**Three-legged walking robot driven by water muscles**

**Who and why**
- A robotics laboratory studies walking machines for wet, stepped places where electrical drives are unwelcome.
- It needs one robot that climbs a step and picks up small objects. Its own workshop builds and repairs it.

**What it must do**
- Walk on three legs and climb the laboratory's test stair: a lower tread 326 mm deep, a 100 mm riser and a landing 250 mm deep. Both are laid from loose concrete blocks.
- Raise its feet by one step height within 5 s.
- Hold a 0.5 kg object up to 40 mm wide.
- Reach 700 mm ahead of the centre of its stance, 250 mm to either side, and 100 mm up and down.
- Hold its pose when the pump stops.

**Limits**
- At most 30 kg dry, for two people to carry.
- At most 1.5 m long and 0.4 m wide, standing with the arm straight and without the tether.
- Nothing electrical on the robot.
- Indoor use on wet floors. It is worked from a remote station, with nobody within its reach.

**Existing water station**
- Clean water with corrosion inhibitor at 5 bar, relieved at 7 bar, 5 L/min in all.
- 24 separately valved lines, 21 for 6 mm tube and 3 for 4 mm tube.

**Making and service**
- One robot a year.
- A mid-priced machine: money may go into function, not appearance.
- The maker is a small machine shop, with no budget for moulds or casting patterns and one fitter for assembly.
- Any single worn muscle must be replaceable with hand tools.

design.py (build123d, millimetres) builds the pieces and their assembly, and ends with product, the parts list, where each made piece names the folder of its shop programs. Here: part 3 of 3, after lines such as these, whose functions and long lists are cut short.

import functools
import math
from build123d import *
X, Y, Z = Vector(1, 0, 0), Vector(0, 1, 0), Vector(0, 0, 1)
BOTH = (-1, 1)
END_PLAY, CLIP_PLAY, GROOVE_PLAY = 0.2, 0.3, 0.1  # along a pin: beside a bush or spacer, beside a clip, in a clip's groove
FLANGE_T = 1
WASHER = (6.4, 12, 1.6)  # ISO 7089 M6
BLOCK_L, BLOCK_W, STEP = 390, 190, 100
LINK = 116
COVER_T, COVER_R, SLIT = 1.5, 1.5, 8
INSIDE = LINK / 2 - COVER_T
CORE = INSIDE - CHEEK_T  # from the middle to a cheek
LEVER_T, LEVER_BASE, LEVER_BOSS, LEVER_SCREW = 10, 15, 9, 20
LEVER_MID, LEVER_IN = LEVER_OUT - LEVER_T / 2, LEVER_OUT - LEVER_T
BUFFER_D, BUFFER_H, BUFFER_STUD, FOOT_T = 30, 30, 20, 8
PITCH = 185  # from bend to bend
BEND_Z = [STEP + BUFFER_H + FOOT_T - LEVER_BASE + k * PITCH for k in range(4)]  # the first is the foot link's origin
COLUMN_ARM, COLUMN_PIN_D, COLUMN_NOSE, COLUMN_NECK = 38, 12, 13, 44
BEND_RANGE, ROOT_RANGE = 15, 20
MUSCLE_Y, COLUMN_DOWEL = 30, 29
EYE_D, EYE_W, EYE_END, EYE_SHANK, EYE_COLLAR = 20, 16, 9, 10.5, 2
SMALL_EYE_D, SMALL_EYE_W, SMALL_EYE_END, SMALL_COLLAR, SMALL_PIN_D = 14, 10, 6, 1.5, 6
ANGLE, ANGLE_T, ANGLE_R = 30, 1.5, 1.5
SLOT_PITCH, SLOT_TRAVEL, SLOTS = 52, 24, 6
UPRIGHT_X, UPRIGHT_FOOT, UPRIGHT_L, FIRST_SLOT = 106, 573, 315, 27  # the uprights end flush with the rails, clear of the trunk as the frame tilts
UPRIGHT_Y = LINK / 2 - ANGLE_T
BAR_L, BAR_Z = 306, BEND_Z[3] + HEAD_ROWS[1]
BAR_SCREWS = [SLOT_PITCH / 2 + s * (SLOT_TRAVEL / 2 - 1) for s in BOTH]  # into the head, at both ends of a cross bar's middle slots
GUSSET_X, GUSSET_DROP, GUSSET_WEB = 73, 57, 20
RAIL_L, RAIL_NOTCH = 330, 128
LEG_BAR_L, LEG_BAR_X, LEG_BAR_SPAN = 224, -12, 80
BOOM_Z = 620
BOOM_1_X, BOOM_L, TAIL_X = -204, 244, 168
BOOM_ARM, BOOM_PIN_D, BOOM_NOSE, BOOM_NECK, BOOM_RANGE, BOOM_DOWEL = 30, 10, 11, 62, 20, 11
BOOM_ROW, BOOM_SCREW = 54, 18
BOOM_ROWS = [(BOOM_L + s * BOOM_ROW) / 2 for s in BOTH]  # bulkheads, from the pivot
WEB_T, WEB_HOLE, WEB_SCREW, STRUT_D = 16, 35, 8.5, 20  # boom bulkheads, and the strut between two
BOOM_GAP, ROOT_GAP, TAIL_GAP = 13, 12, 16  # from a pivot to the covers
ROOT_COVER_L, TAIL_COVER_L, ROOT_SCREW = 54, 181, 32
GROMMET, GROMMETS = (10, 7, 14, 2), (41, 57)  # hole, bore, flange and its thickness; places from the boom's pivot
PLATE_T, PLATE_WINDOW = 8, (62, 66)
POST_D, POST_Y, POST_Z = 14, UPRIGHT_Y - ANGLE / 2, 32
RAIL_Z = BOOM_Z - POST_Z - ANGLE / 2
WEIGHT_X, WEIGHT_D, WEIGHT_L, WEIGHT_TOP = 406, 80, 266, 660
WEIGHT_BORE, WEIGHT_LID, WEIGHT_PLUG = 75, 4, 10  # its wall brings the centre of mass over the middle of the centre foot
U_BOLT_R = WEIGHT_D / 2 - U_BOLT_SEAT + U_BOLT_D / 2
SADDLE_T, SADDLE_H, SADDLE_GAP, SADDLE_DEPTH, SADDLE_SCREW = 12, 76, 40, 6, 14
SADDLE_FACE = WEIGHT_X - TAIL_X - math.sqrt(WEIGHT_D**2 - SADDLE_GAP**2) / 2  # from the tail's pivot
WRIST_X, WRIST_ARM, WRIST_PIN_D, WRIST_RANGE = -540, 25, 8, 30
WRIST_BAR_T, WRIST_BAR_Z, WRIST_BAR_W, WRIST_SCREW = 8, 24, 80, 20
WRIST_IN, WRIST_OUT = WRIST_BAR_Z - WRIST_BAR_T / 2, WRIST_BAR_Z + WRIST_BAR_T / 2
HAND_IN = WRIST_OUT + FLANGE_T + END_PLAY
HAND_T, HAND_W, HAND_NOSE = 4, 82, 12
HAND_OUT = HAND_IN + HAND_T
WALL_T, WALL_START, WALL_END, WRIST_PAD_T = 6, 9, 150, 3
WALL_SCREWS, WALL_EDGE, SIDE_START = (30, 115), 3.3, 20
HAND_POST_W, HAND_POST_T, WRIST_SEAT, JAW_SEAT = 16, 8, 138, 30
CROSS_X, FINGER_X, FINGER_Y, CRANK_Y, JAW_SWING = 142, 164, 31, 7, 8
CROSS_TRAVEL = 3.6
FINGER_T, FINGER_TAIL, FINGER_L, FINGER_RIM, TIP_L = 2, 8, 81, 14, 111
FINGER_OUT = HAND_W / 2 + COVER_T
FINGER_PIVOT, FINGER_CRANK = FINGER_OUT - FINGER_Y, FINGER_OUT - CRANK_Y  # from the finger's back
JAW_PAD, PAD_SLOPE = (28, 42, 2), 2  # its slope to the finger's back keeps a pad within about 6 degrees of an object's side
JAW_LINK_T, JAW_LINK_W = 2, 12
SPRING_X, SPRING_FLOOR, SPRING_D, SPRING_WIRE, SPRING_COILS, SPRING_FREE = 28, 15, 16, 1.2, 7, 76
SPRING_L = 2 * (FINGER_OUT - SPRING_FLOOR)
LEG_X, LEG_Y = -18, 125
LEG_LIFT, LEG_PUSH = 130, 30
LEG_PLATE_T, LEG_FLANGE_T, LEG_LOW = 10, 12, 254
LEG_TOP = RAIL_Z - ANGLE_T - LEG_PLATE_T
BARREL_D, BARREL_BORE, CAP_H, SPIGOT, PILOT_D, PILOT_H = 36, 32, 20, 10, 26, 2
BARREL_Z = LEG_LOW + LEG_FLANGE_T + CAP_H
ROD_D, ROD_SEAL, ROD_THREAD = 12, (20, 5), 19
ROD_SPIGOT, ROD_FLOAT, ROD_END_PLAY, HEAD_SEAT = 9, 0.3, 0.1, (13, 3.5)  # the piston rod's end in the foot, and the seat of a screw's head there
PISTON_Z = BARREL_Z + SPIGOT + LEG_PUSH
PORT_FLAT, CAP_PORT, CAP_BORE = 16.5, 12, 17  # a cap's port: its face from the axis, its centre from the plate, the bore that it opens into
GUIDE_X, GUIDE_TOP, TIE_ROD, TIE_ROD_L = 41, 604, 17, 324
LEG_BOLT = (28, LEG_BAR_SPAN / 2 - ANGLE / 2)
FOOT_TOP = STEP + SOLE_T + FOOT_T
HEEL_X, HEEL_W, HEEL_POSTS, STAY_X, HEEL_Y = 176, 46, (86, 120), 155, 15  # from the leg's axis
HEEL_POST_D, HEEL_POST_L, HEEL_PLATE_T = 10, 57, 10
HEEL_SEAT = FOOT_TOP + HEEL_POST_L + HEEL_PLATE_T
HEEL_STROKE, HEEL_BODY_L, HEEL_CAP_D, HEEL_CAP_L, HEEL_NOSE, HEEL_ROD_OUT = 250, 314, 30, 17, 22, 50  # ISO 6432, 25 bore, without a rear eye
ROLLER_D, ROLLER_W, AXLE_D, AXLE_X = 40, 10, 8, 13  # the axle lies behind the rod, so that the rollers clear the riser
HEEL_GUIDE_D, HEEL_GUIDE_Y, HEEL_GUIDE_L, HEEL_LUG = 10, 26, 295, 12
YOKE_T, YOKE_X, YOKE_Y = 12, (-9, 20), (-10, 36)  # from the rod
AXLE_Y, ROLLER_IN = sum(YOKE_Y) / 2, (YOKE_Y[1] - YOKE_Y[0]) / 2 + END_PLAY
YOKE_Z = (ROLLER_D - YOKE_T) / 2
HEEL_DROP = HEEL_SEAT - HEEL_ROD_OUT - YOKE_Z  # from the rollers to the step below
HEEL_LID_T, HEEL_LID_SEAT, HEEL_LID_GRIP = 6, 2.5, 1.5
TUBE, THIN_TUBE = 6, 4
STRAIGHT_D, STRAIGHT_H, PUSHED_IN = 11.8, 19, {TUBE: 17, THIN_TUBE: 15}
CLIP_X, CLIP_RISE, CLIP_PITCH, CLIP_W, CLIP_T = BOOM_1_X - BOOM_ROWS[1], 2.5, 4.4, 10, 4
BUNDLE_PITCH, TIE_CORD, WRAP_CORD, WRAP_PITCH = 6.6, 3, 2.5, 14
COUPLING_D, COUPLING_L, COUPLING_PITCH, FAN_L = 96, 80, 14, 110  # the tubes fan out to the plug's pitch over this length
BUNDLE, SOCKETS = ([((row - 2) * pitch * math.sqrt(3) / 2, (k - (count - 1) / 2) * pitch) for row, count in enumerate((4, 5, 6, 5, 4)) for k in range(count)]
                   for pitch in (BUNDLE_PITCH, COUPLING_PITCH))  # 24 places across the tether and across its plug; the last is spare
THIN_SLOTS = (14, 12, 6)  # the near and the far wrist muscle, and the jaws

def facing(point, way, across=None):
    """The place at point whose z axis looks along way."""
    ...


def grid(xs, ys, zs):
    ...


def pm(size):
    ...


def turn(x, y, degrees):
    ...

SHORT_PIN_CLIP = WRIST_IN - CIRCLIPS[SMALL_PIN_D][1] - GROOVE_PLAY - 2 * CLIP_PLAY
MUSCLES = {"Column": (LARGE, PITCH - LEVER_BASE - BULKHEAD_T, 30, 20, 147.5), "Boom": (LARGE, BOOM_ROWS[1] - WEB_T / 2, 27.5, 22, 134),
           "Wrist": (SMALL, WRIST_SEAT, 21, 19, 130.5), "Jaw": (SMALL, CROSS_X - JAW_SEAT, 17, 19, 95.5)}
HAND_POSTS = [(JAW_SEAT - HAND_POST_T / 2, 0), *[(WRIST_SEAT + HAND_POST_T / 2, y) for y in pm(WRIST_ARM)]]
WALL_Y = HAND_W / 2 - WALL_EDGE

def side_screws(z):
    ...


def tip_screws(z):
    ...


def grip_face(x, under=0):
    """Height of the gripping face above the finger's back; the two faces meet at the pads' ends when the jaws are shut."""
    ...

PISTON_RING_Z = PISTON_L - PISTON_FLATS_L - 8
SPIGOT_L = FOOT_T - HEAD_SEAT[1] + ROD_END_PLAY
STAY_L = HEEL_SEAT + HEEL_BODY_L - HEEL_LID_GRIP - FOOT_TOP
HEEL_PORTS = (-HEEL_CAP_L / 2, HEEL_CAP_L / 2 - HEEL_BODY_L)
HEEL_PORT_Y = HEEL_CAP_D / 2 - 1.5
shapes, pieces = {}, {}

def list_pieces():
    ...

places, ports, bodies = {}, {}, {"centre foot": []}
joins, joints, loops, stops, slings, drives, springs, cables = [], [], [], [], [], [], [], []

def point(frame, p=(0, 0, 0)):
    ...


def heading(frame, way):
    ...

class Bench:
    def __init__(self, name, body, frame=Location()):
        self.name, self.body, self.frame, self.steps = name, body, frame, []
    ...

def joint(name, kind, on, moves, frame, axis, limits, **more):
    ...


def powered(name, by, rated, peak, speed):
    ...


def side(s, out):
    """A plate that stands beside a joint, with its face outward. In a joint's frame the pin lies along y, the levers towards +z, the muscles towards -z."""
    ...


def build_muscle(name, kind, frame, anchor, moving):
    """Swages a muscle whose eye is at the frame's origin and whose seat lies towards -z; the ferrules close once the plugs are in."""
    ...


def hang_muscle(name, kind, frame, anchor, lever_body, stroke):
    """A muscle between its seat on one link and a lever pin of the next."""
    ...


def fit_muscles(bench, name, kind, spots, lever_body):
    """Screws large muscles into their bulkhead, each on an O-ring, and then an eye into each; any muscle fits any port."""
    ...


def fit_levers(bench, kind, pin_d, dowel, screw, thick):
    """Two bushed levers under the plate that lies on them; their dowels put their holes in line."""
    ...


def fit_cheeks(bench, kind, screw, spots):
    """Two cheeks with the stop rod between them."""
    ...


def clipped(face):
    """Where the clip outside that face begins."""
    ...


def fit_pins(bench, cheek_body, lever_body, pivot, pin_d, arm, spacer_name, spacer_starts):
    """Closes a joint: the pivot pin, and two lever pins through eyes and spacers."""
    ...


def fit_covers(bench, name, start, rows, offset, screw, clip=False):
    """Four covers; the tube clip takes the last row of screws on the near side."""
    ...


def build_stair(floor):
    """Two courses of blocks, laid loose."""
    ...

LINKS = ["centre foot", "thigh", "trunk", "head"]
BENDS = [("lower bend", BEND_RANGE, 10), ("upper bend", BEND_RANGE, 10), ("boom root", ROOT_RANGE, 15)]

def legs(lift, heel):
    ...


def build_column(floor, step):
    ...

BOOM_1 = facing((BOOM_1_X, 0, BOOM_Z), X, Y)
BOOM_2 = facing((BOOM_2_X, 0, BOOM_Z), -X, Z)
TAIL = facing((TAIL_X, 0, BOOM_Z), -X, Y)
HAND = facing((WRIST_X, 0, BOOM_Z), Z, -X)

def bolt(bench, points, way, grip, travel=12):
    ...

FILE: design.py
def build_frame(floor):
    frame = Bench("frame", "head")
    for s, pivot, posts in ((-1, BOOM_1, "Boom post"), (1, TAIL, "Tail post")):
        gate = Bench(f"gate {s + 1}", "head")
        root = gate.at(pivot)
        root.put("Root plate", facing((0, 0, LEVER_BASE + PLATE_T), -Z, X))
        fit_levers(root, "Boom lever", BOOM_PIN_D, BOOM_DOWEL, "Cap screw M5x20", PLATE_T)
        root.drive(posts, grid(pm(POST_Y), pm(POST_Z), [LEVER_BASE + PLATE_T]), Z)
        root.drive("Button screw M6x20", grid(pm(POST_Y), pm(POST_Z), [LEVER_BASE]), -Z)
        gate.put("Upright", [facing((s * UPRIGHT_X, t * UPRIGHT_Y, UPRIGHT_FOOT), Y * -t if s * t < 0 else X * s, Z) for t in BOTH], X * -s)
        gate.put("Rail", facing((s * UPRIGHT_X, s * RAIL_L / 2, RAIL_Z), X * -s, Y * -s), X * -s)
        for z, grip in ((BOOM_Z - POST_Z, ANGLE_T), (BOOM_Z + POST_Z, 0)):
            gate.drive("Button screw M6x12", grid([s * (UPRIGHT_X - grip)], pm(POST_Y), [z]), X * -s)
        frame.take(gate, X * s, 30)
    bolt_x, face = UPRIGHT_X + ANGLE / 2, LINK / 2 + ANGLE_T
    for t in BOTH:
        frame.put("Gusset", [facing((s * bolt_x, t * (LINK / 2 - ANGLE_T / 2) + s * ANGLE_T / 2, BAR_Z), Y * -s, X * s) for s in BOTH], Y * t)
        frame.put("Cross bar", facing((t * BAR_L / 2, t * LINK / 2, BAR_Z + ANGLE / 2), -Z, X * -t), Y * t)
        bolt(frame, grid(pm(bolt_x), [t * face], [BAR_Z]), Y * t, 3 * ANGLE_T)
        bolt(frame, grid(pm(GUSSET_X), [t * face], [BAR_Z]), Y * t, 2 * ANGLE_T)
        bolt(frame, grid(pm(bolt_x), [t * LINK / 2], [BAR_Z - GUSSET_DROP]), Y * t, 2 * ANGLE_T)
    head = floor.at(Location(), "head")
    head.take(frame, Z, 270)
    for t in BOTH:
        head.drive("Button screw M6x10", [(s * x, t * face, BAR_Z) for s in BOTH for x in BAR_SCREWS], Y * t)


def build_heel(upright, s, foot, heel):
    """The heel cylinder in its plate, with its ports inward and its guide outward, and the two rollers under it."""
    def turned_over(x, z, thick):
        return facing((x, 0, z + thick * (s < 0)), Z * s, X)

    prop = Bench(f"{heel} prop", foot, upright * facing((HEEL_X, 0, HEEL_SEAT), -Z, X * s))
    level, low = prop.at(upright), prop.at(upright * Pos(HEEL_X, 0, HEEL_DROP), heel)
    plate = level.put("Heel plate", turned_over(0, HEEL_SEAT - HEEL_PLATE_T, HEEL_PLATE_T))
    joins.append([level.drive("Bush 10 mm", [(HEEL_X, s * HEEL_GUIDE_Y, HEEL_SEAT)], Z, 12), plate, "press"])
    unit = [prop.place("Heel cylinder", Location()), prop.place("Heel rod", Location(), heel)]
    prop.steps.append({"put": unit, "from": list(Z), "travel": 190})
    prop.drive("Nose nut", [(0, 0, HEEL_PLATE_T)], Z, 170, Y)
    low.put("Rod nut", Pos(0, 0, YOKE_Z + YOKE_T), -Z, 25)
    low.put("Heel yoke", turned_over(0, YOKE_Z, YOKE_T), -Z, 15)
    low.put("Heel guide", Pos(0, s * HEEL_GUIDE_Y, YOKE_Z + YOKE_T) * Rot(0, 0, 90), Z, HEEL_BODY_L)
    low.drive("Button screw M5x20", [(0, s * HEEL_GUIDE_Y, YOKE_Z)], -Z)
    axle = low.at(low.frame * Pos(AXLE_X, s * AXLE_Y, ROLLER_D / 2))
    axle.drive("Heel axle", [(0, 0, 0)], Y, 70)
    for t in BOTH:
        roller = f"{heel} {'outer' if t == s else 'inner'} roller"
        axle.drive("Heel roller", [(0, t * ROLLER_IN, 0)], Y * t, 15, body=roller)
        axle.drive("Circlip 8 mm", [(0, t * clipped(ROLLER_IN + ROLLER_W), 0)], Y * t, 8, X)
        joint(roller, "hinge", heel, roller, axle.frame * Pos(0, t * (ROLLER_IN + ROLLER_W / 2), 0), Y, None)
    prop.port(heel, "Elbow", [(0, HEEL_PORT_Y, HEEL_PORTS[0])], Y, -Z)
    prop.port(heel, "Elbow", [(0, HEEL_PORT_Y, HEEL_PORTS[1])], Y, X * -s)
    return prop, unit


def build_leg(floor, s, name):
    """A side leg with its foot, its heel and the two bars that it hangs on."""
    foot, heel = f"{name} foot", f"{name} heel"
    upright = Pos(LEG_X, s * LEG_Y, 0)
    leg = Bench(f"{name} leg", "head", upright * Rot(0, 0, 90 + 90 * s))  # its ports look inward
    low, high = LEG_LOW + LEG_FLANGE_T, LEG_TOP + LEG_PLATE_T
    flange = leg.put("Leg flange", Pos(0, 0, LEG_LOW))
    bushes = [*leg.drive("Bush 12 mm", grid(pm(GUIDE_X), [0], [LEG_LOW]), -Z, 12), leg.drive("Rod bush", [(0, 0, low - PILOT_H - FLANGE_T)], Z, 15),
              leg.put("Rod wiper", Pos(0, 0, LEG_LOW), -Z, 10)]
    joins.extend([bush, flange, "press"] for bush in bushes)
    caps, ends = {}, {}
    for kind, place in (("Leg gland", Pos(0, 0, low)), ("Leg head", facing((0, 0, LEG_TOP), -Z, -X))):
        cap = caps[kind] = Bench(f"{name} {kind}", "head", leg.frame * place)
        ends[kind] = cap.put(kind, Location())
        cap.put("Barrel O-ring", Pos(0, 0, CAP_H + SPIGOT / 2), Z, 10)
        if kind == "Leg gland":
            cap.put("Rod seal", Pos(0, 0, 0.1 - PILOT_H), -Z, 10)
    leg.take(caps["Leg gland"], Z, 10)
    barrel = leg.put("Leg barrel", Pos(0, 0, BARREL_Z), Z, 15)  # the end that is ground deepest goes up
    ram = Bench(f"{name} ram", foot, leg.frame)
    piston = ram.put("Leg piston", Pos(0, 0, PISTON_Z))
    ram.put("Barrel O-ring", Pos(0, 0, PISTON_Z + PISTON_RING_Z), Z, 15)
    ram.put("Piston rod", Pos(0, 0, FOOT_TOP), -Z, 25)
    leg.take(ram, Z, 450)
    leg.take(caps["Leg head"], Z, 15)
    lid = Bench(f"{name} top plate", "head", leg.frame)
    plate = lid.put("Leg top plate", facing((0, 0, high), -Z, X))
    joins.extend([bush, plate, "press"] for bush in lid.drive("Bush 12 mm", grid(pm(GUIDE_X), [0], [LEG_TOP]), -Z, 12))
    leg.take(lid, Z, 10)
    leg.put("Tie rod", [Pos(p) for p in grid(pm(TIE_ROD), pm(TIE_ROD), [high - 1])], -Z, TIE_ROD_L + 10)
    leg.put("Guide rod", [Pos(x, 0, FOOT_TOP) for x in pm(GUIDE_X)], Z, GUIDE_TOP - FOOT_TOP, foot)  # they clock the two plates while the nuts are tightened
    leg.drive("Nut M5", grid(pm(TIE_ROD), pm(TIE_ROD), [LEG_LOW]), -Z, 12)
    leg.port(f"{name} leg", "Elbow", [(0, PORT_FLAT, low + CAP_PORT)], Y, Z)
    leg.port(f"{name} leg", "Elbow", [(0, PORT_FLAT, LEG_TOP - CAP_PORT)], Y, X * -s)

    shoe = Bench(f"{name} shoe", foot, upright)
    plate = shoe.put("Side foot", facing((0, 0, FOOT_TOP), -Z, X))
    shoe.drive("Heel post", grid(HEEL_POSTS, pm(HEEL_Y), [FOOT_TOP]), Z)
    shoe.drive("Heel stay", grid([STAY_X], pm(HEEL_Y), [FOOT_TOP]), Z)
    shoe.drive("Sunk screw M5x16", grid((*HEEL_POSTS, STAY_X), pm(HEEL_Y), [FOOT_TOP - FOOT_T]), -Z)
    prop, unit = build_heel(upright, s, foot, heel)
    shoe.take(prop, Z, 330)
    shoe.drive("Button screw M5x20", grid(HEEL_POSTS, pm(HEEL_Y), [HEEL_SEAT]), Z)
    lid_top = FOOT_TOP + STAY_L + HEEL_LID_T
    shoe.put("Heel lid", facing((0, 0, lid_top), -Z, X), Z, 10)
    shoe.drive("Button screw M5x16", grid([STAY_X], pm(HEEL_Y), [lid_top]), Z)
    whole = leg.at(upright, foot)
    whole.take(shoe, -Z, 20)
    whole.drive("Button screw M6x12", grid(pm(GUIDE_X), [0], [FOOT_TOP - FOOT_T + HEAD_SEAT[1]]), -Z)  # tightened with the leg drawn right up
    whole.drive("Washer M6", [(0, 0, FOOT_TOP - SPIGOT_L)], -Z, 10)
    whole.drive("Button screw M6x12", [(0, 0, FOOT_TOP - SPIGOT_L - WASHER[2])], -Z)
    joins.append([whole.put("Sole", Pos(0, 0, STEP), -Z, 10), plate, "glue"])
    bars = leg.at(Pos(0, s * LEG_Y, RAIL_Z))
    bars.put("Leg bar", [facing((LEG_BAR_X - t * LEG_BAR_L / 2, t * LEG_BAR_SPAN / 2, 0), -Z, X * t) for t in BOTH], Z, 45)
    bars.drive("Button screw M6x12", grid([LEG_X + x for x in pm(LEG_BOLT[0])], pm(LEG_BOLT[1]), [0]), Z)
    hung = floor.at(Pos(0, s * LEG_Y, RAIL_Z), "head")
    hung.take(leg, Y * s, 330)
    bolt(hung, grid(pm(UPRIGHT_X - ANGLE / 2), pm(LEG_BOLT[1]), [ANGLE_T]), Z, 2 * ANGLE_T, 2 * ANGLE)
    joint(f"{name} leg", "slide", "head", foot, upright * Pos(0, 0, LEG_LOW), Z, [-LEG_PUSH, LEG_LIFT])
    stops.extend({"joint": f"{name} leg", "at": at, "between": [piston, ends[kind]]} for at, kind in ((-LEG_PUSH, "Leg gland"), (LEG_LIFT, "Leg head")))
    powered(f"{name} leg", (barrel, piston), 400, 560, 30)  # 32 bore, pushing, at 5 and at 7 bar; it lifts with 345 N
    joint(heel, "slide", foot, heel, prop.frame, -Z, [-HEEL_STROKE, 0])
    powered(heel, unit, 245, 340, 30)  # 25 bore, pushing, at 5 and at 7 bar; it draws in with 205 N

def fit_boom_muscles(bench, name, lever_body, elbows=None):
    """One joint's pair of muscles, on the bulkhead that is farther from its pivot."""
    back = grid(pm(BOOM_ARM), [0], [-BOOM_ROWS[1] - WEB_T / 2])
    bench.port(name, "Elbow" if elbows else "Straight fitting", back, -Z, elbows)
    layers = fit_muscles(bench, name, "Boom", [(u, 0) for u in pm(BOOM_ARM)], lever_body)
    powered(name, layers, 15, 26, 20)


def fit_bulkheads(bench):
    """Two bulkheads, crossed, with the strut between them; each anchors the muscles of the pivot that is farther from it."""
    far, near = -BOOM_ROWS[1] - WEB_T / 2, WEB_T / 2 - BOOM_ROWS[0]
    bench.put("Boom bulkhead", Pos(0, 0, far))
    bench.put("Strut", Pos(0, 0, far + WEB_T))
    bench.drive("Button screw M6x25", [(0, 0, far)], -Z)
    bench.put("Boom bulkhead", facing((0, 0, near), -Z, Y))
    bench.drive("Button screw M6x25", [(0, 0, near)], Z)


def close_boom_joint(floor, frame, cheek_body, lever_body):
    fit_pins(floor.at(frame), cheek_body, lever_body, "Boom pin", BOOM_PIN_D, BOOM_ARM, "Boom spacer", [END_PLAY - LEVER_IN, EYE_W / 2 + END_PLAY])


def build_boom(floor):
    boom = Bench("boom", "boom", BOOM_1)
    ends = (boom, boom.at(BOOM_2))
    fit_bulkheads(boom)
    for end in ends:
        fit_cheeks(end, "Boom cheek", "Sunk screw M4x12", [(u, -BOOM_ROWS[0]) for u in pm(WEB_SCREW)])
    fit_boom_muscles(ends[0], "boom joint 1", "head", Y)
    fit_boom_muscles(ends[1], "boom joint 2", "wrist bars")
    floor.take(boom, -X, 60)
    close_boom_joint(floor, BOOM_1, "boom", "head")
    joint("boom joint 1", "hinge", "head", "boom", BOOM_1, Y, [-BOOM_RANGE, BOOM_RANGE])
    joint("boom joint 2", "hinge", "boom", "wrist bars", BOOM_2, Y, [-BOOM_RANGE, BOOM_RANGE])
    floor.take(build_wrist(), -X, 60)
    close_boom_joint(floor, BOOM_2, "boom", "wrist bars")
    root = floor.at(BOOM_1, "head")
    covers = fit_covers(root, "Root cover", ROOT_GAP, [LEVER_BASE + PLATE_T / 2], ROOT_SCREW, "Button screw M4x6")
    joins.extend([grommet, cover, "snap"] for grommet in root.drive("Grommet", grid([0], [LINK / 2], GROMMETS), Y, 10) for cover in covers[:2])
    fit_covers(floor.at(BOOM_1 * Rot(180, 0, 0), "boom"), "Boom cover", BOOM_GAP, BOOM_ROWS, BOOM_SCREW, "Button screw M4x16", clip=True)


def build_wrist():
    wrist = Bench("wrist", "wrist bars", BOOM_2)
    wrist.put("Wrist plate", facing((0, 0, LEVER_BASE + PLATE_T), -Z, X))
    fit_levers(wrist, "Boom lever", BOOM_PIN_D, BOOM_DOWEL, "Cap screw M5x20", PLATE_T)
    bars = wrist.at(HAND)
    for s in BOTH:
        one = Bench(f"wrist bar {s + 1}", wrist.body, HAND)
        bar = one.put("Wrist bar", facing((0, 0, s * WRIST_IN), Z * s, X))
        joins.append([one.drive("Bush 8 mm", [(0, 0, s * WRIST_OUT)], Z * s, 10), bar, "press"])
        bars.take(one, X, 20)
    wrist.drive("Cap screw M4x16", grid(pm(WRIST_BAR_Z), pm(WRIST_SCREW), [LEVER_BASE]), -Z)
    bars.take(build_hand(), X, 40)
    bars.drive("Wrist pin", [(0, 0, 0)], Z, 75, body="hand")
    for s in BOTH:
        bars.drive("Circlip 8 mm", [(0, 0, s * clipped(HAND_OUT))], Z * s, 8, Y, "hand")
        bars.put("Wrist spacer", [facing((0, s * WRIST_ARM, t * (SMALL_EYE_W / 2 + END_PLAY)), Z * t) for t in BOTH], -X, 30)
        bars.drive("Short pin", [(0, s * WRIST_ARM, 0)], Z, 65)
        bars.put("E-clip", [facing((0, s * WRIST_ARM, t * clipped(SHORT_PIN_CLIP)), Z * t, Y * t) for t in BOTH], -X, 15)
    joint("wrist", "hinge", "wrist bars", "hand", HAND, Z, [-WRIST_RANGE, WRIST_RANGE])
    return wrist


def build_hand():
    hand = Bench("hand", "hand", HAND)
    hand.put("Hand plate", facing((0, 0, -HAND_IN), -Z, X))
    spacers = [facing((CROSS_X, 0, t * (SMALL_EYE_W / 2 + JAW_LINK_T + 2 * END_PLAY)), Z * t) for t in BOTH]
    hand.put("Jaw spacer", spacers[0], Z, 30, "cross pin")
    for k, (x, y) in enumerate(HAND_POSTS):
        if y:
            muscle, layers, _ = hang_muscle(f"wrist muscle {k}", "Wrist", HAND * facing((0, y, 0), -X, Y), "hand", "wrist bars", 14)
        else:
            muscle, layers, _ = build_muscle("jaw muscle", "Jaw", HAND * facing((CROSS_X, 0, 0), X, -Y), "hand", "cross pin")
            # 400 N on 24 mm cranks, less the spring: 45 N on each pad at 30 mm and 25 N shut. It only closes; the spring opens
            powered("jaws", layers, 8, 13, 8)
        span = MUSCLES["Wrist" if y else "Jaw"][1]
        muscle.put("Hand post", facing((0, 0, -span), -Z, Y), -Z, 15)
        muscle.drive("Nut M6", [(0, 0, -span - HAND_POST_T)], -Z, 10, Y)
        hand.take(muscle, Z, 60)
    powered("wrist", layers, 6, 10, 30)
    cranks = {}
    for s, name in ((-1, "far"), (1, "near")):
        wall = Bench(f"{name} wall", "hand", HAND * facing((0, s * (HAND_W / 2 - WALL_T), 0), Y * s, X))
        plate = wall.put("Hand wall", Location())
        joins.append([wall.put("Wrist pad", facing((WALL_START, 0, WALL_T / 2), -X, Y), -X, 10), plate, "glue"])
        wall.put("Hand cover", Pos(0, 0, WALL_T))
        wall.drive("Button screw M3x6", side_screws(WALL_T + COVER_T), Z)
        hand.take(wall, Y * s, 30)
        finger = Bench(f"{name} finger", f"{name} finger", HAND * facing((FINGER_X, s * FINGER_OUT, 0), Y * -s, X))
        channel = finger.put("Finger", Location())
        for t in BOTH:
            joins.append([finger.drive("Bush 6 mm", [(0, t * WRIST_OUT, FINGER_PIVOT)], Y * t, 8), channel, "press"])
        tip = finger.put("Finger tip", Location(), Z, 45)
        finger.drive("Tapping screw", tip_screws(0), -Z, 15)
        face = Pos(FINGER_L, 0, grip_face(FINGER_L, JAW_PAD[2])) * Rot(0, PAD_SLOPE, 0)
        joins.append([finger.put("Jaw pad", face, Z, 10), tip, "glue"])
        crank = Pos(FINGER_X, s * CRANK_Y, 0)
        link = finger.at(HAND, f"{name} link")
        link.put("Jaw link", facing((CROSS_X, 0, s * (SMALL_EYE_W / 2 + END_PLAY)), Z * s, Vector(FINGER_X - CROSS_X, s * CRANK_Y, 0)), Y * -s, 20)
        finger.drive("Short pin", [(0, 0, FINGER_CRANK)], Y, 60)
        if s > 0:
            seats = [(FINGER_X + SPRING_X, y, 0) for y in pm(SPRING_L / 2)]
            spring = hand.put("Jaw spring", facing(seats[1], -Y), Y, 10, "near finger")
            springs.append({"copy": spring, "from": ["near finger", point(HAND, seats[1])], "to": ["far finger", point(HAND, seats[0])]})
        hand.take(finger, Y * s, 4.5, (Z if s > 0 else X) * 70)
        cranks[name] = crank
    hand.put("Jaw spacer", spacers[1], Z, 30, "cross pin")
    hand.put("Hand plate", Pos(0, 0, HAND_IN), Z, 20)
    for s in BOTH:
        hand.drive("Button screw M4x12", [(x, y, s * HAND_OUT) for x, y in HAND_POSTS], Z * s)
        hand.drive("Button screw M3x10", grid(WALL_SCREWS, pm(WALL_Y), [s * HAND_OUT]), Z * s)
    for spots, body in ((grid([FINGER_X], pm(FINGER_Y), [0]), "hand"), ([(CROSS_X, 0, 0)], "cross pin")):
        hand.drive("Finger pin", spots, Z, 75, body=body)
        hand.put("E-clip", [facing((x, y, t * clipped(HAND_OUT)), Z * t, Y * -t) for x, y, _ in spots for t in BOTH], X, 15, body)
    joint("jaws", "hinge", "hand", "near finger", HAND * Pos(FINGER_X, FINGER_Y, 0), Z, [-JAW_SWING, JAW_SWING])
    joint("far finger", "hinge", "hand", "far finger", HAND * Pos(FINGER_X, -FINGER_Y, 0), -Z, [-JAW_SWING - 1, JAW_SWING + 1])
    joint("jaw muscle", "slide", "hand", "cross pin", HAND * Pos(CROSS_X, 0, 0), X, [-CROSS_TRAVEL, CROSS_TRAVEL])
    for name, crank in cranks.items():
        joint(f"{name} link", "hinge", "cross pin", f"{name} link", HAND * Pos(CROSS_X, 0, 0), Z, [-5, 5])
        loops.append({"between": [f"{name} link", f"{name} finger"], "at": point(HAND * crank), "axis": list(Z)})
    return hand


def build_tail(floor):
    tail = Bench("tail", "tail", TAIL)
    fit_bulkheads(tail)
    fit_cheeks(tail, "Boom cheek", "Sunk screw M4x12", [(u, -BOOM_ROWS[0]) for u in pm(WEB_SCREW)])
    fit_boom_muscles(tail, "tail swing", "head", -Y)
    weight = Bench("counterweight", "tail", Pos(WEIGHT_X, 0, WEIGHT_TOP - WEIGHT_L + WEIGHT_LID))
    tube = weight.put("Weight tube", Location())
    for z, way in ((0, -Z), (WEIGHT_L - 2 * WEIGHT_LID, Z)):
        joins.append([weight.drive("Weight cap", [(0, 0, z)], way, 20), tube, "weld"])
    clamp = weight.at(Pos(0, 0, BOOM_Z))
    clamp.put("Saddle", facing((TAIL_X + SADDLE_FACE - SADDLE_T, 0, 0), X, Y), -X)
    clamp.put("U bolt", facing((WEIGHT_X, 0, 0), Z, -Y), X, 110)
    clamp.drive("Nut M6", grid([TAIL_X + SADDLE_FACE - SADDLE_T], pm(U_BOLT_R), [0]), -X, 12, Z)
    tail.take(weight, -Z, 30)
    straps = tail.at(TAIL * Rot(0, 0, 90))
    for s in BOTH:
        straps.put("Tail strap", side(s, CORE), Y * s)
        straps.drive("Sunk screw M4x12", [*grid(pm(WEB_SCREW), [s * INSIDE], [-BOOM_ROWS[1]]), *grid(pm(SADDLE_SCREW), [s * INSIDE], [SADDLE_T / 2 + 1 - SADDLE_FACE])], Y * s)
    floor.take(tail, X, 60)
    close_boom_joint(floor, TAIL, "tail", "head")
    fit_covers(floor.at(TAIL * Rot(180, 0, 0), "tail"), "Tail cover", TAIL_GAP, BOOM_ROWS, BOOM_SCREW, "Button screw M4x16")
    joint("tail swing", "hinge", "head", "tail", TAIL, -Y, [-BOOM_RANGE, BOOM_RANGE])


# Tubes. The tether arches over the frame, passes behind the counterweight and ends in its plug on the floor.

TETHER = [(50, 0, 866), (105, 0, 884), (160, 4, 866), (215, 15, 827), (275, 50, 785), (328, 100, 729), (382, 148, 660), (438, 165, 509),
          (467, 150, 358), (497, 100, 243), (537, 0, 126), (588, -110, 68), (660, -225, COUPLING_D / 2)]
TIE_AT, WRAP_TO, HANGS_FROM, TAIL_JOINS, PLUG_TURN = 3, 5, 8, 9, -56  # places along the tether; the way that its plug lies
STRAND = [(-88, 12, 810), (-35, 27, 830), (45, 24, 827), (115, 9, 836), (172, 8, 842)]  # the boom's seven lines, over the head
STAY_EYE = UPRIGHT_FOOT + FIRST_SLOT + (SLOTS - 1) * SLOT_PITCH - SLOT_TRAVEL / 2 - 1
TAIL_TIE = facing((468, 48, 555), (-0.5, 2, -5), X)  # ties round the tail's two lines, and round the hand's lines over and under the boom
UPPER_TIE, LOWER_TIE = facing((-296, -61, 685), (4, 1, 3), (-3, 0, 4)), facing((-304, -59, 554), (4, 1, -3), (3, 0, 4))
COLUMN_WAY, BOOM_WAY = 17, 13  # from a pivot pin to the tubes that pass it


def smooth(points, fixed):
    """The direction at each point of a line that bends as little as it can; fixed holds those that are given."""
    chords = [b - a for a, b in zip(points, points[1:])]
    ways = [given or chord.normalized() for given, chord in zip(fixed, [*chords, chords[-1]])]
    for k in 12 * [k for k in range(1, len(chords)) if not fixed[k]]:
        u, v = chords[k - 1:k + 1]
        ways[k] = ((u.normalized() * 3 - ways[k - 1]) * v.length + (v.normalized() * 3 - ways[k + 1]) * u.length).normalized()
    return ways


def sections(points, last=None):
    """A frame across the line at each point; they don't twist."""
    points, up, frames = [Vector(p) for p in points], Z, []
    for p, way in zip(points, smooth(points, [None] * (len(points) - 1) + [last])):
        up = (up - way * up.dot(way)).normalized()
        frames.append(facing(p, way, up))
    return frames


def on(body, *points, way=None):
    return [(body, Vector(p), way) for p in points]


def through(body, frame, *points):
    return on(body, *[point(frame, p) for p in points], way=Vector(heading(frame, Z)))


def lay(d, finish, run):
    carriers, points, fixed = zip(*run)
    cables.append({"d": d, "finish": finish, "through": [[b, [round(v, 2) for v in p], [round(v, 3) for v in way]] for b, p, way in zip(carriers, points, smooth(points, fixed))]})


def lay_tubes(floor):
    tether, strand = sections(TETHER, Vector(turn(1, 0, PLUG_TURN))), sections(STRAND)
    coupling = tether[-1] * Pos(0, 0, FAN_L)
    floor.put("Tether plug", coupling, Z, 60)

    def tube(port, slot, joins_at, *own):
        """One line: from its fitting, along its own way, and then in its slot of the tether."""
        body, d, outlet = port
        shared = [through("head" if k < HANGS_FROM else "centre foot", frame, BUNDLE[slot])[0] for k, frame in enumerate(tether)]
        lay(d, "black plastic", [*through(body, outlet, Z * (d / 2 - PUSHED_IN[d]), (0, 0)), *own, *shared[joins_at:], *through("centre foot", coupling, SOCKETS[slot], (*SOCKETS[slot], PUSHED_IN[d]))])

    def over_head(k):
        """The k-th place in the strand: six round one."""
        return [through("head", frame, turn(BUNDLE_PITCH * (k > 0), 0, 60 * k))[0] for frame in strand]

    for k, (y, slots) in enumerate(((-8, (22, 18)), (8, (20, 16)), (0, (21, 17)))):  # up the middle of the column, beside the pivot pins
        for s, port, slot in zip(BOTH, ports[BENDS[k][0]], slots):
            x = s * COLUMN_WAY
            rise = [on(LINKS[n], (x, y, BEND_Z[n] + h), way=Z)[0] for n in range(k, 4) for h in ((125,) if n == k else (40, 100))]
            tube(port, slot, int(s > 0), *rise, *on("head", (x + 12 + 6 * s, y, BEND_Z[3] + 152)))

    for s, name, slots in ((-1, "near", (19, 8, 7, 3)), (1, "far", (15, 5, 1, 0))):  # up beside the column and the rear uprights; the heels' lines rise behind the rear rail, and bow out as the leg lifts
        (lift, push), (draw, prop), foot = ports[f"{name} leg"], ports[f"{name} heel"], f"{name} foot"

        def by(body, *points, way=None):
            return on(body, *[(x, s * y, z) for x, y, z in points], way=way)

        def under_tie(slot, drop):
            return on("head", point(tether[TIE_AT], (BUNDLE[slot][0] - drop, BUNDLE[slot][1], -34)))

        tube(lift, slots[0], 0, *by("head", (-20, 92, 400), (-30, 72, 530), (-30, 72, 640), (-26, 96, 772), (-5, 64, 830)))
        tube(push, slots[1], TIE_AT, *by("head", (90, 94.5, 549.5), (133, 78, 578), (143, 66, 650), (146, 38, 745)), *under_tie(slots[1], 13))
        tube(prop, slots[2], TIE_AT, *by(foot, (114, 98, 507), way=Z), *by(foot, (134, 136, 570)), *by("head", (156, 52, 750)), *under_tie(slots[2], 13))
        tube(draw, slots[3], TIE_AT, *by(foot, (163, 96, 300), (176, 97, 460), (180, 142, 560)), *by("head", (162, 60, 745)), *under_tie(slots[3], 13))

    for s, port, slot in zip(BOTH, ports["tail swing"], (4, 2)):  # over the counterweight and down behind it
        tube(port, slot, TAIL_JOINS, *on("tail", (370, s * 30, 671), way=X), *on("tail", (432, 12 + s * 6, 675), (478, 28 + s * 6, 615)),
             *through("tail", TAIL_TIE, (0, s * BUNDLE_PITCH / 2)), *on("centre foot", (478, 100 + s * 6, 400)))

    for s, port, slot, k, grommet in zip(BOTH, ports["boom joint 1"], (13, 10), (2, 4), GROMMETS):  # along the boom's upper corners, and out through the root's grommets
        x = BOOM_1_X + grommet
        tube(port, slot, TIE_AT, *on("boom", (-344, s * 33, 671), (-295, s * 33, 663), (-228, s * BOOM_WAY, 645), way=X), *on("head", (x - 31, s * 9, 643), way=X),
             *on("head", *[(x, 0, BOOM_Z + LINK / 2 + dz) for dz in (-4, 3)], way=Z), *on("head", (x + 9, 4, 745)), *over_head(k))
    for s, port, slot, k in zip(BOTH, ports["boom joint 2"], (9, 11), (3, 0)):  # through the root, and up between the front uprights
        y, z = -s * BOOM_WAY, BOOM_Z + s * 16
        tube(port, slot, TIE_AT, *on("boom", (-230, y, z + s * 3)), *on("head", (-185, y, z), (-150, y, z + 2), (-117 - s * 4, y, z + 42), (-113 - s * 4, y + 8, 760)), *over_head(k))

    def along_slit(level):
        """From under the wrist to the clip on the boom's near side."""
        rise, y = level * CLIP_PITCH, -LINK / 2 - CLIP_RISE
        return [*on("wrist bars", (-520, 6 * level - 22, 570 + rise), (-480, -54, 580 + rise)), *on("boom", (-435, y - 2, 612 + rise)),
                *on("boom", *[(CLIP_X + dx, y, BOOM_Z + rise) for dx in (-30, 4)], way=X)]

    jaw, far, near = ports["hand"]
    for port, y, level, slot, k in ((near, -20, 0, THIN_SLOTS[0], 1), (far, 20, 1, THIN_SLOTS[1], 5)):
        tube(port, slot, TIE_AT, *on("hand", (-625, y, 596), (-588, y * 0.7, 582), (-555, y * 0.3 - 6, 580)), *along_slit(level),
             *on("boom", (-324 - 2 * level, -64, 643 + 5 * level)), *through("boom", UPPER_TIE, ((level - 0.5) * CLIP_PITCH, 0)), *on("head", (-170, -5, 751 + 5 * level)), *over_head(k))
    tube(jaw, THIN_SLOTS[2], TIE_AT, *on("hand", (-613, -12, 588), way=Vector(0, -3, -4).normalized()), *on("hand", (-594, -21, 571), way=X), *on("hand", (-555, -11, 573)), *along_slit(-1),
         *on("boom", (-326, -63, 592)), *through("boom", LOWER_TIE, (0, 0)), *on("boom", (-270, -38, 543)), *on("head", (-170, 0, 550), (-128, 0, 590), (-127, 0, 740)), *over_head(6))

    def turns(body, frame, held, start, end, along, cord=TIE_CORD, pitch=TIE_CORD):
        """A cord's turns round what is held (a diameter), between two angles from the frame's x."""
        return [(body, Vector(point(frame, (*turn((held + cord) / 2, 0, a), along + pitch * a / 360))), Vector(heading(frame, Vector(turn(0, 1, a))))) for a in range(start, end + 1, 45)]

    girth = 2 * max(math.hypot(*slot) for slot in BUNDLE) + TUBE

    def wound(start, end, along):
        return turns("head", tether[TIE_AT], girth, start, end, along)

    def eye(s):
        """Through the top slot of a rear upright, from the knot outside it."""
        return on("head", *[(UPRIGHT_X + ANGLE / 2, s * (UPRIGHT_Y + out), STAY_EYE) for out in (4, -3)], way=Y) + on("head", point(tether[TIE_AT], (2, -s * 30, -26)))

    lay(TIE_CORD, "white plastic", wound(0, 720, -TIE_CORD))
    for body, frame, held in (("centre foot", tether[-2] * Pos(0, 0, 12), girth), ("tail", TAIL_TIE, BUNDLE_PITCH + TUBE),
                              ("boom", UPPER_TIE, CLIP_PITCH + THIN_TUBE), ("boom", LOWER_TIE, THIN_TUBE)):
        lay(TIE_CORD, "black plastic", turns(body, frame, held, 0, 1080, -1.5 * TIE_CORD))
    arch = Spline(*[frame.position for frame in tether[TIE_AT:WRAP_TO + 1]], tangents=[heading(tether[k], Z) for k in (TIE_AT, WRAP_TO)])
    count = round(8 * arch.length / WRAP_PITCH)
    wrap = sections([arch @ (k / count) for k in range(count + 1)])
    lay(WRAP_CORD, "dark grey plastic", [turns("head", frame, girth, 45 * k, 45 * k, 0, WRAP_CORD, 0)[0] for k, frame in enumerate(wrap)][4:])
    # A black cord, hitched round the bundle and knotted to both rear uprights, takes the tether's pull off the fittings
    lay(TIE_CORD, "black plastic", [*eye(-1), *wound(135, 585, -3.5 * TIE_CORD), *reversed(eye(1))])


if __name__ == "__main__":
    list_pieces()
    floor = Bench("robot", "centre foot")
    build_column(floor, build_stair(floor))
    build_frame(floor)
    build_leg(floor, -1, "near")
    build_leg(floor, 1, "far")
    build_tail(floor)
    build_boom(floor)
    lay_tubes(floor)

    def copies(name):
        return [place * shapes[name] for place in places[name]]

    assembly = Compound(children=[
        *copies("Shin cover"),  # Shin cover
        *copies("Thigh cover"),  # Thigh cover
        *copies("Trunk cover"),  # Trunk cover
        *copies("Head cover"),  # Head cover
        *copies("Mirrored head cover"),  # Mirrored head cover
        *copies("Root cover"),  # Root cover
        *copies("Boom cover"),  # Boom cover
        *copies("Tail cover"),  # Tail cover
        *copies("Hand cover"),  # Hand cover
        *copies("Finger"),  # Finger
        *copies("Column cheek"),  # Column cheek
        *copies("Head cheek"),  # Head cheek
        *copies("Boom cheek"),  # Boom cheek
        *copies("Tail strap"),  # Tail strap
        *copies("Slit tie"),  # Slit tie
        *copies("Wrist plate"),  # Wrist plate
        *copies("Wrist bar"),  # Wrist bar
        *copies("Hand plate"),  # Hand plate
        *copies("Hand post"),  # Hand post
        *copies("Saddle"),  # Saddle
        *copies("Centre foot"),  # Centre foot
        *copies("Side foot"),  # Side foot
        *copies("Leg top plate"),  # Leg top plate
        *copies("Leg flange"),  # Leg flange
        *copies("Leg head"),  # Leg head
        *copies("Leg gland"),  # Leg gland
        *copies("Boom post"),  # Boom post
        *copies("Tail post"),  # Tail post
        *copies("Strut"),  # Strut
        *copies("Heel post"),  # Heel post
        *copies("Heel stay"),  # Heel stay
        *copies("Heel plate"),  # Heel plate
        *copies("Heel lid"),  # Heel lid
        *copies("Heel yoke"),  # Heel yoke
        *copies("Column bulkhead"),  # Column bulkhead
        *copies("Head bulkhead"),  # Head bulkhead
        *copies("Boom bulkhead"),  # Boom bulkhead
        *copies("Column lever"),  # Column lever
        *copies("Root lever"),  # Root lever
        *copies("Boom lever"),  # Boom lever
        *copies("Root plate"),  # Root plate
        *copies("Hand wall"),  # Hand wall
        *copies("Upright"),  # Upright
        *copies("Cross bar"),  # Cross bar
        *copies("Rail"),  # Rail
        *copies("Leg bar"),  # Leg bar
        *copies("Gusset"),  # Gusset
        *copies("Column pin"),  # Column pin
        *copies("Boom pin"),  # Boom pin
        *copies("Lever pin"),  # Lever pin
        *copies("Wrist pin"),  # Wrist pin
        *copies("Finger pin"),  # Finger pin
        *copies("Short pin"),  # Short pin
        *copies("Heel axle"),  # Heel axle
        *copies("Ferrule"),  # Ferrule
        *copies("Small ferrule"),  # Small ferrule
        *copies("Stop rod"),  # Stop rod
        *copies("Piston rod"),  # Piston rod
        *copies("Guide rod"),  # Guide rod
        *copies("Heel guide"),  # Heel guide
        *copies("Leg barrel"),  # Leg barrel
        *copies("Weight tube"),  # Weight tube
        *copies("Weight cap"),  # Weight cap
        *copies("U bolt"),  # U bolt
        *copies("Jaw link"),  # Jaw link
        *copies("Jaw spring"),  # Jaw spring
        *copies("Port plug"),  # Port plug
        *copies("Eye plug"),  # Eye plug
        *copies("Muscle eye"),  # Muscle eye
        *copies("Small port plug"),  # Small port plug
        *copies("Small eye plug"),  # Small eye plug
        *copies("Column spacer"),  # Column spacer
        *copies("Boom spacer"),  # Boom spacer
        *copies("Wrist spacer"),  # Wrist spacer
        *copies("Jaw spacer"),  # Jaw spacer
        *copies("Leg piston"),  # Leg piston
        *copies("Heel roller"),  # Heel roller
        *copies("Stop pad"),  # Stop pad
        *copies("Wrist pad"),  # Wrist pad
        *copies("Jaw pad"),  # Jaw pad
        *copies("Sole"),  # Sole
        *copies("Finger tip"),  # Finger tip
        *copies("Tube clip"),  # Tube clip
        *copies("Button screw M3x6"),  # Button screw M3x6
        *copies("Button screw M3x10"),  # Button screw M3x10
        *copies("Button screw M4x6"),  # Button screw M4x6
        *copies("Button screw M4x12"),  # Button screw M4x12
        *copies("Button screw M4x16"),  # Button screw M4x16
        *copies("Button screw M4x20"),  # Button screw M4x20
        *copies("Button screw M5x16"),  # Button screw M5x16
        *copies("Button screw M5x20"),  # Button screw M5x20
        *copies("Button screw M6x10"),  # Button screw M6x10
        *copies("Button screw M6x12"),  # Button screw M6x12
        *copies("Button screw M6x20"),  # Button screw M6x20
        *copies("Button screw M6x25"),  # Button screw M6x25
        *copies("Cap screw M4x16"),  # Cap screw M4x16
        *copies("Cap screw M5x20"),  # Cap screw M5x20
        *copies("Cap screw M5x25"),  # Cap screw M5x25
        *copies("Cap screw M5x30"),  # Cap screw M5x30
        *copies("Gallery plug M6x6"),  # Gallery plug M6x6
        *copies("Sunk screw M4x12"),  # Sunk screw M4x12
        *copies("Sunk screw M5x16"),  # Sunk screw M5x16
        *copies("Tapping screw"),  # Tapping screw
        *copies("Nut M5"),  # Nut M5
        *copies("Nut M6"),  # Nut M6
        *copies("Nut M8"),  # Nut M8
        *copies("Washer M6"),  # Washer M6
        *copies("Dowel"),  # Dowel
        *copies("Rod nut"),  # Rod nut
        *copies("Nose nut"),  # Nose nut
        *copies("Tie rod"),  # Tie rod
        *copies("E-clip"),  # E-clip
        *copies("Circlip 8 mm"),  # Circlip 8 mm
        *copies("Circlip 10 mm"),  # Circlip 10 mm
        *copies("Circlip 12 mm"),  # Circlip 12 mm
        *copies("Bush 6 mm"),  # Bush 6 mm
        *copies("Bush 8 mm"),  # Bush 8 mm
        *copies("Bush 10 mm"),  # Bush 10 mm
        *copies("Bush 12 mm"),  # Bush 12 mm
        *copies("Rod bush"),  # Rod bush
        *copies("Port O-ring"),  # Port O-ring
        *copies("Barrel O-ring"),  # Barrel O-ring
        *copies("Rod seal"),  # Rod seal
        *copies("Rod wiper"),  # Rod wiper
        *copies("Straight fitting"),  # Straight fitting
        *copies("Elbow"),  # Elbow
        *copies("Small elbow"),  # Small elbow
        *copies("Column bladder"),  # Column bladder
        *copies("Column braid"),  # Column braid
        *copies("Boom bladder"),  # Boom bladder
        *copies("Boom braid"),  # Boom braid
        *copies("Wrist bladder"),  # Wrist bladder
        *copies("Wrist braid"),  # Wrist braid
        *copies("Jaw bladder"),  # Jaw bladder
        *copies("Jaw braid"),  # Jaw braid
        *copies("Heel cylinder"),  # Heel cylinder
        *copies("Heel rod"),  # Heel rod
        *copies("Rubber foot"),  # Rubber foot
        *copies("Grommet"),  # Grommet
        *copies("Tether plug"),  # Tether plug
        *copies("Step block"),  # Step block
        *copies("Step kerb"),  # Step kerb
    ])

    def lean(lower, upper):
        """Tilts thigh and trunk forward by these angles, so that the frame moves along the stair and stays level."""
        return {"lower bend": -lower, "upper bend": lower - upper, "boom root": upper}

    # A stride is 96 mm, from lean(-15, 0) to lean(15, 0). A step is climbed in three: the frame reaches forward and sets the side feet's toes
    # on the upper tread, with the heels on the lower one; the legs raise the centre foot, which swings its front buffers onto the tread;
    # on those and the heels' rollers the frame rolls on by a stride, and the side feet come down for the next swing. After the third swing
    # the rear buffers are 7 mm past the edge, as it ends after 54 mm, and the heels are drawn in. In each of these poses the centre of mass lies over the feet and heels that carry it.
    REACH = (BEND_RANGE, BEND_RANGE + 2)
    SAG = round(PITCH * sum(1 - math.cos(math.radians(angle)) for angle in REACH), 1)  # the frame sinks by this as it reaches 102 mm forward
    product = {
        "name": "Three-legged water-muscle robot",
        "yearly": 1,
        "pieces": {name: entry for name, entry in pieces.items() if name in places},
        "bodies": bodies,
        "joins": joins,
        "joints": sorted(joints, key=lambda j: j["type"] == "turn-slide"),
        "stops": stops,
        "loops": loops,
        "slings": slings,
        "springs": springs,
        "drives": drives,
        "tools": [{"on": "Jaw pad-1", "at": point(HAND, (FINGER_X + TIP_L - 14, 0, 0)), "payload_kg": 0.5}],
        "balances": True,  # it walks; at rest it stands without pressure from the pump, on the water that its valves trap
        # Supply: water at 5 bar (relief 7 bar, 5 L/min) from a remote station, which is left out with its pump, its 24 V valves and drivers and its
        # stop button; that cuts the pump and shuts every valve, and the trapped water holds the pose. Nothing on the robot is electric.
        # 23 lines end in the tether's plug. In 6 x 4 tube: two for each of the three column joints, the two boom joints, the tail, the two legs
        # and the two heels. In 4 x 2.5 tube: two for the wrist and one for the jaws.
        # At the station each line has a fill and a drain valve and, on the robot's side of them, a 7 bar relief valve of its own, so that no
        # trapped muscle is pumped past that; a flow meter, whose volume gives the stroke; and a pressure sensor, which tells when a foot or a
        # heel lands. A flow divider keeps the two legs in step. The plug's valves keep the water in when it is drawn.
        # Each line is a dead end, so it is filled under vacuum; the water has an inhibitor, as brass and aluminium share it.
        # Empty, the column sinks to its stops: the robot is built, mended and carried with its frame hung in a stand.
        "cables": cables,
        "order": floor.steps,
        "show": [
            {"move": {**legs(LEG_LIFT, 0), "jaws": JAW_SWING}, "seconds": 0.9},
            {"move": lean(-BEND_RANGE, 0), "seconds": 0.5},
            {"move": lean(*REACH), "seconds": 1},
            {"move": {**legs(STEP + SAG, -HEEL_DROP), "boom joint 1": 18, "boom joint 2": -18, "wrist": -28, "tail swing": 18}, "seconds": 0.9},
            {"move": {"jaws": -JAW_SWING}, "seconds": 0.4},
            {"move": {**legs(LEG_LIFT, 0), "boom joint 1": -18, "boom joint 2": 18, "wrist": 28, "tail swing": -18}, "seconds": 0.9},
            {"move": {**lean(0, 0), "boom joint 1": 0, "boom joint 2": 0, "wrist": 0, "tail swing": 0}, "seconds": 0.8},
            {"move": {**legs(0, 0), "jaws": 0}, "seconds": 0.9},
        ],
        "spec": {
            "grams": 24000,
            "flows": [{"of": "water", "bar": 5, "in": point(outlet, Z * (d / 2 - PUSHED_IN[d])), "out": point(Location(), room), "bore": 2}
                      for (_, d, outlet), room in ((ports["lower bend"][1], (COLUMN_ARM, MUSCLE_Y, BEND_Z[0] + PITCH / 2)),
                                                   (ports["boom joint 1"][1], (BOOM_1_X - BOOM_ROWS[1] / 2, BOOM_ARM, BOOM_Z)),
                                                   (ports["hand"][1], (WRIST_X - WRIST_SEAT / 2, WRIST_ARM, BOOM_Z)),
                                                   (ports["near leg"][0], (LEG_X + ROD_D, -LEG_Y, PISTON_Z - LEG_PUSH / 2)),
                                                   (ports["near leg"][1], (LEG_X, -LEG_Y, LEG_TOP - LEG_LIFT / 2)))],
            "loads": [{"in": "Leg barrel-1", "bar": 7}],
        },
    }
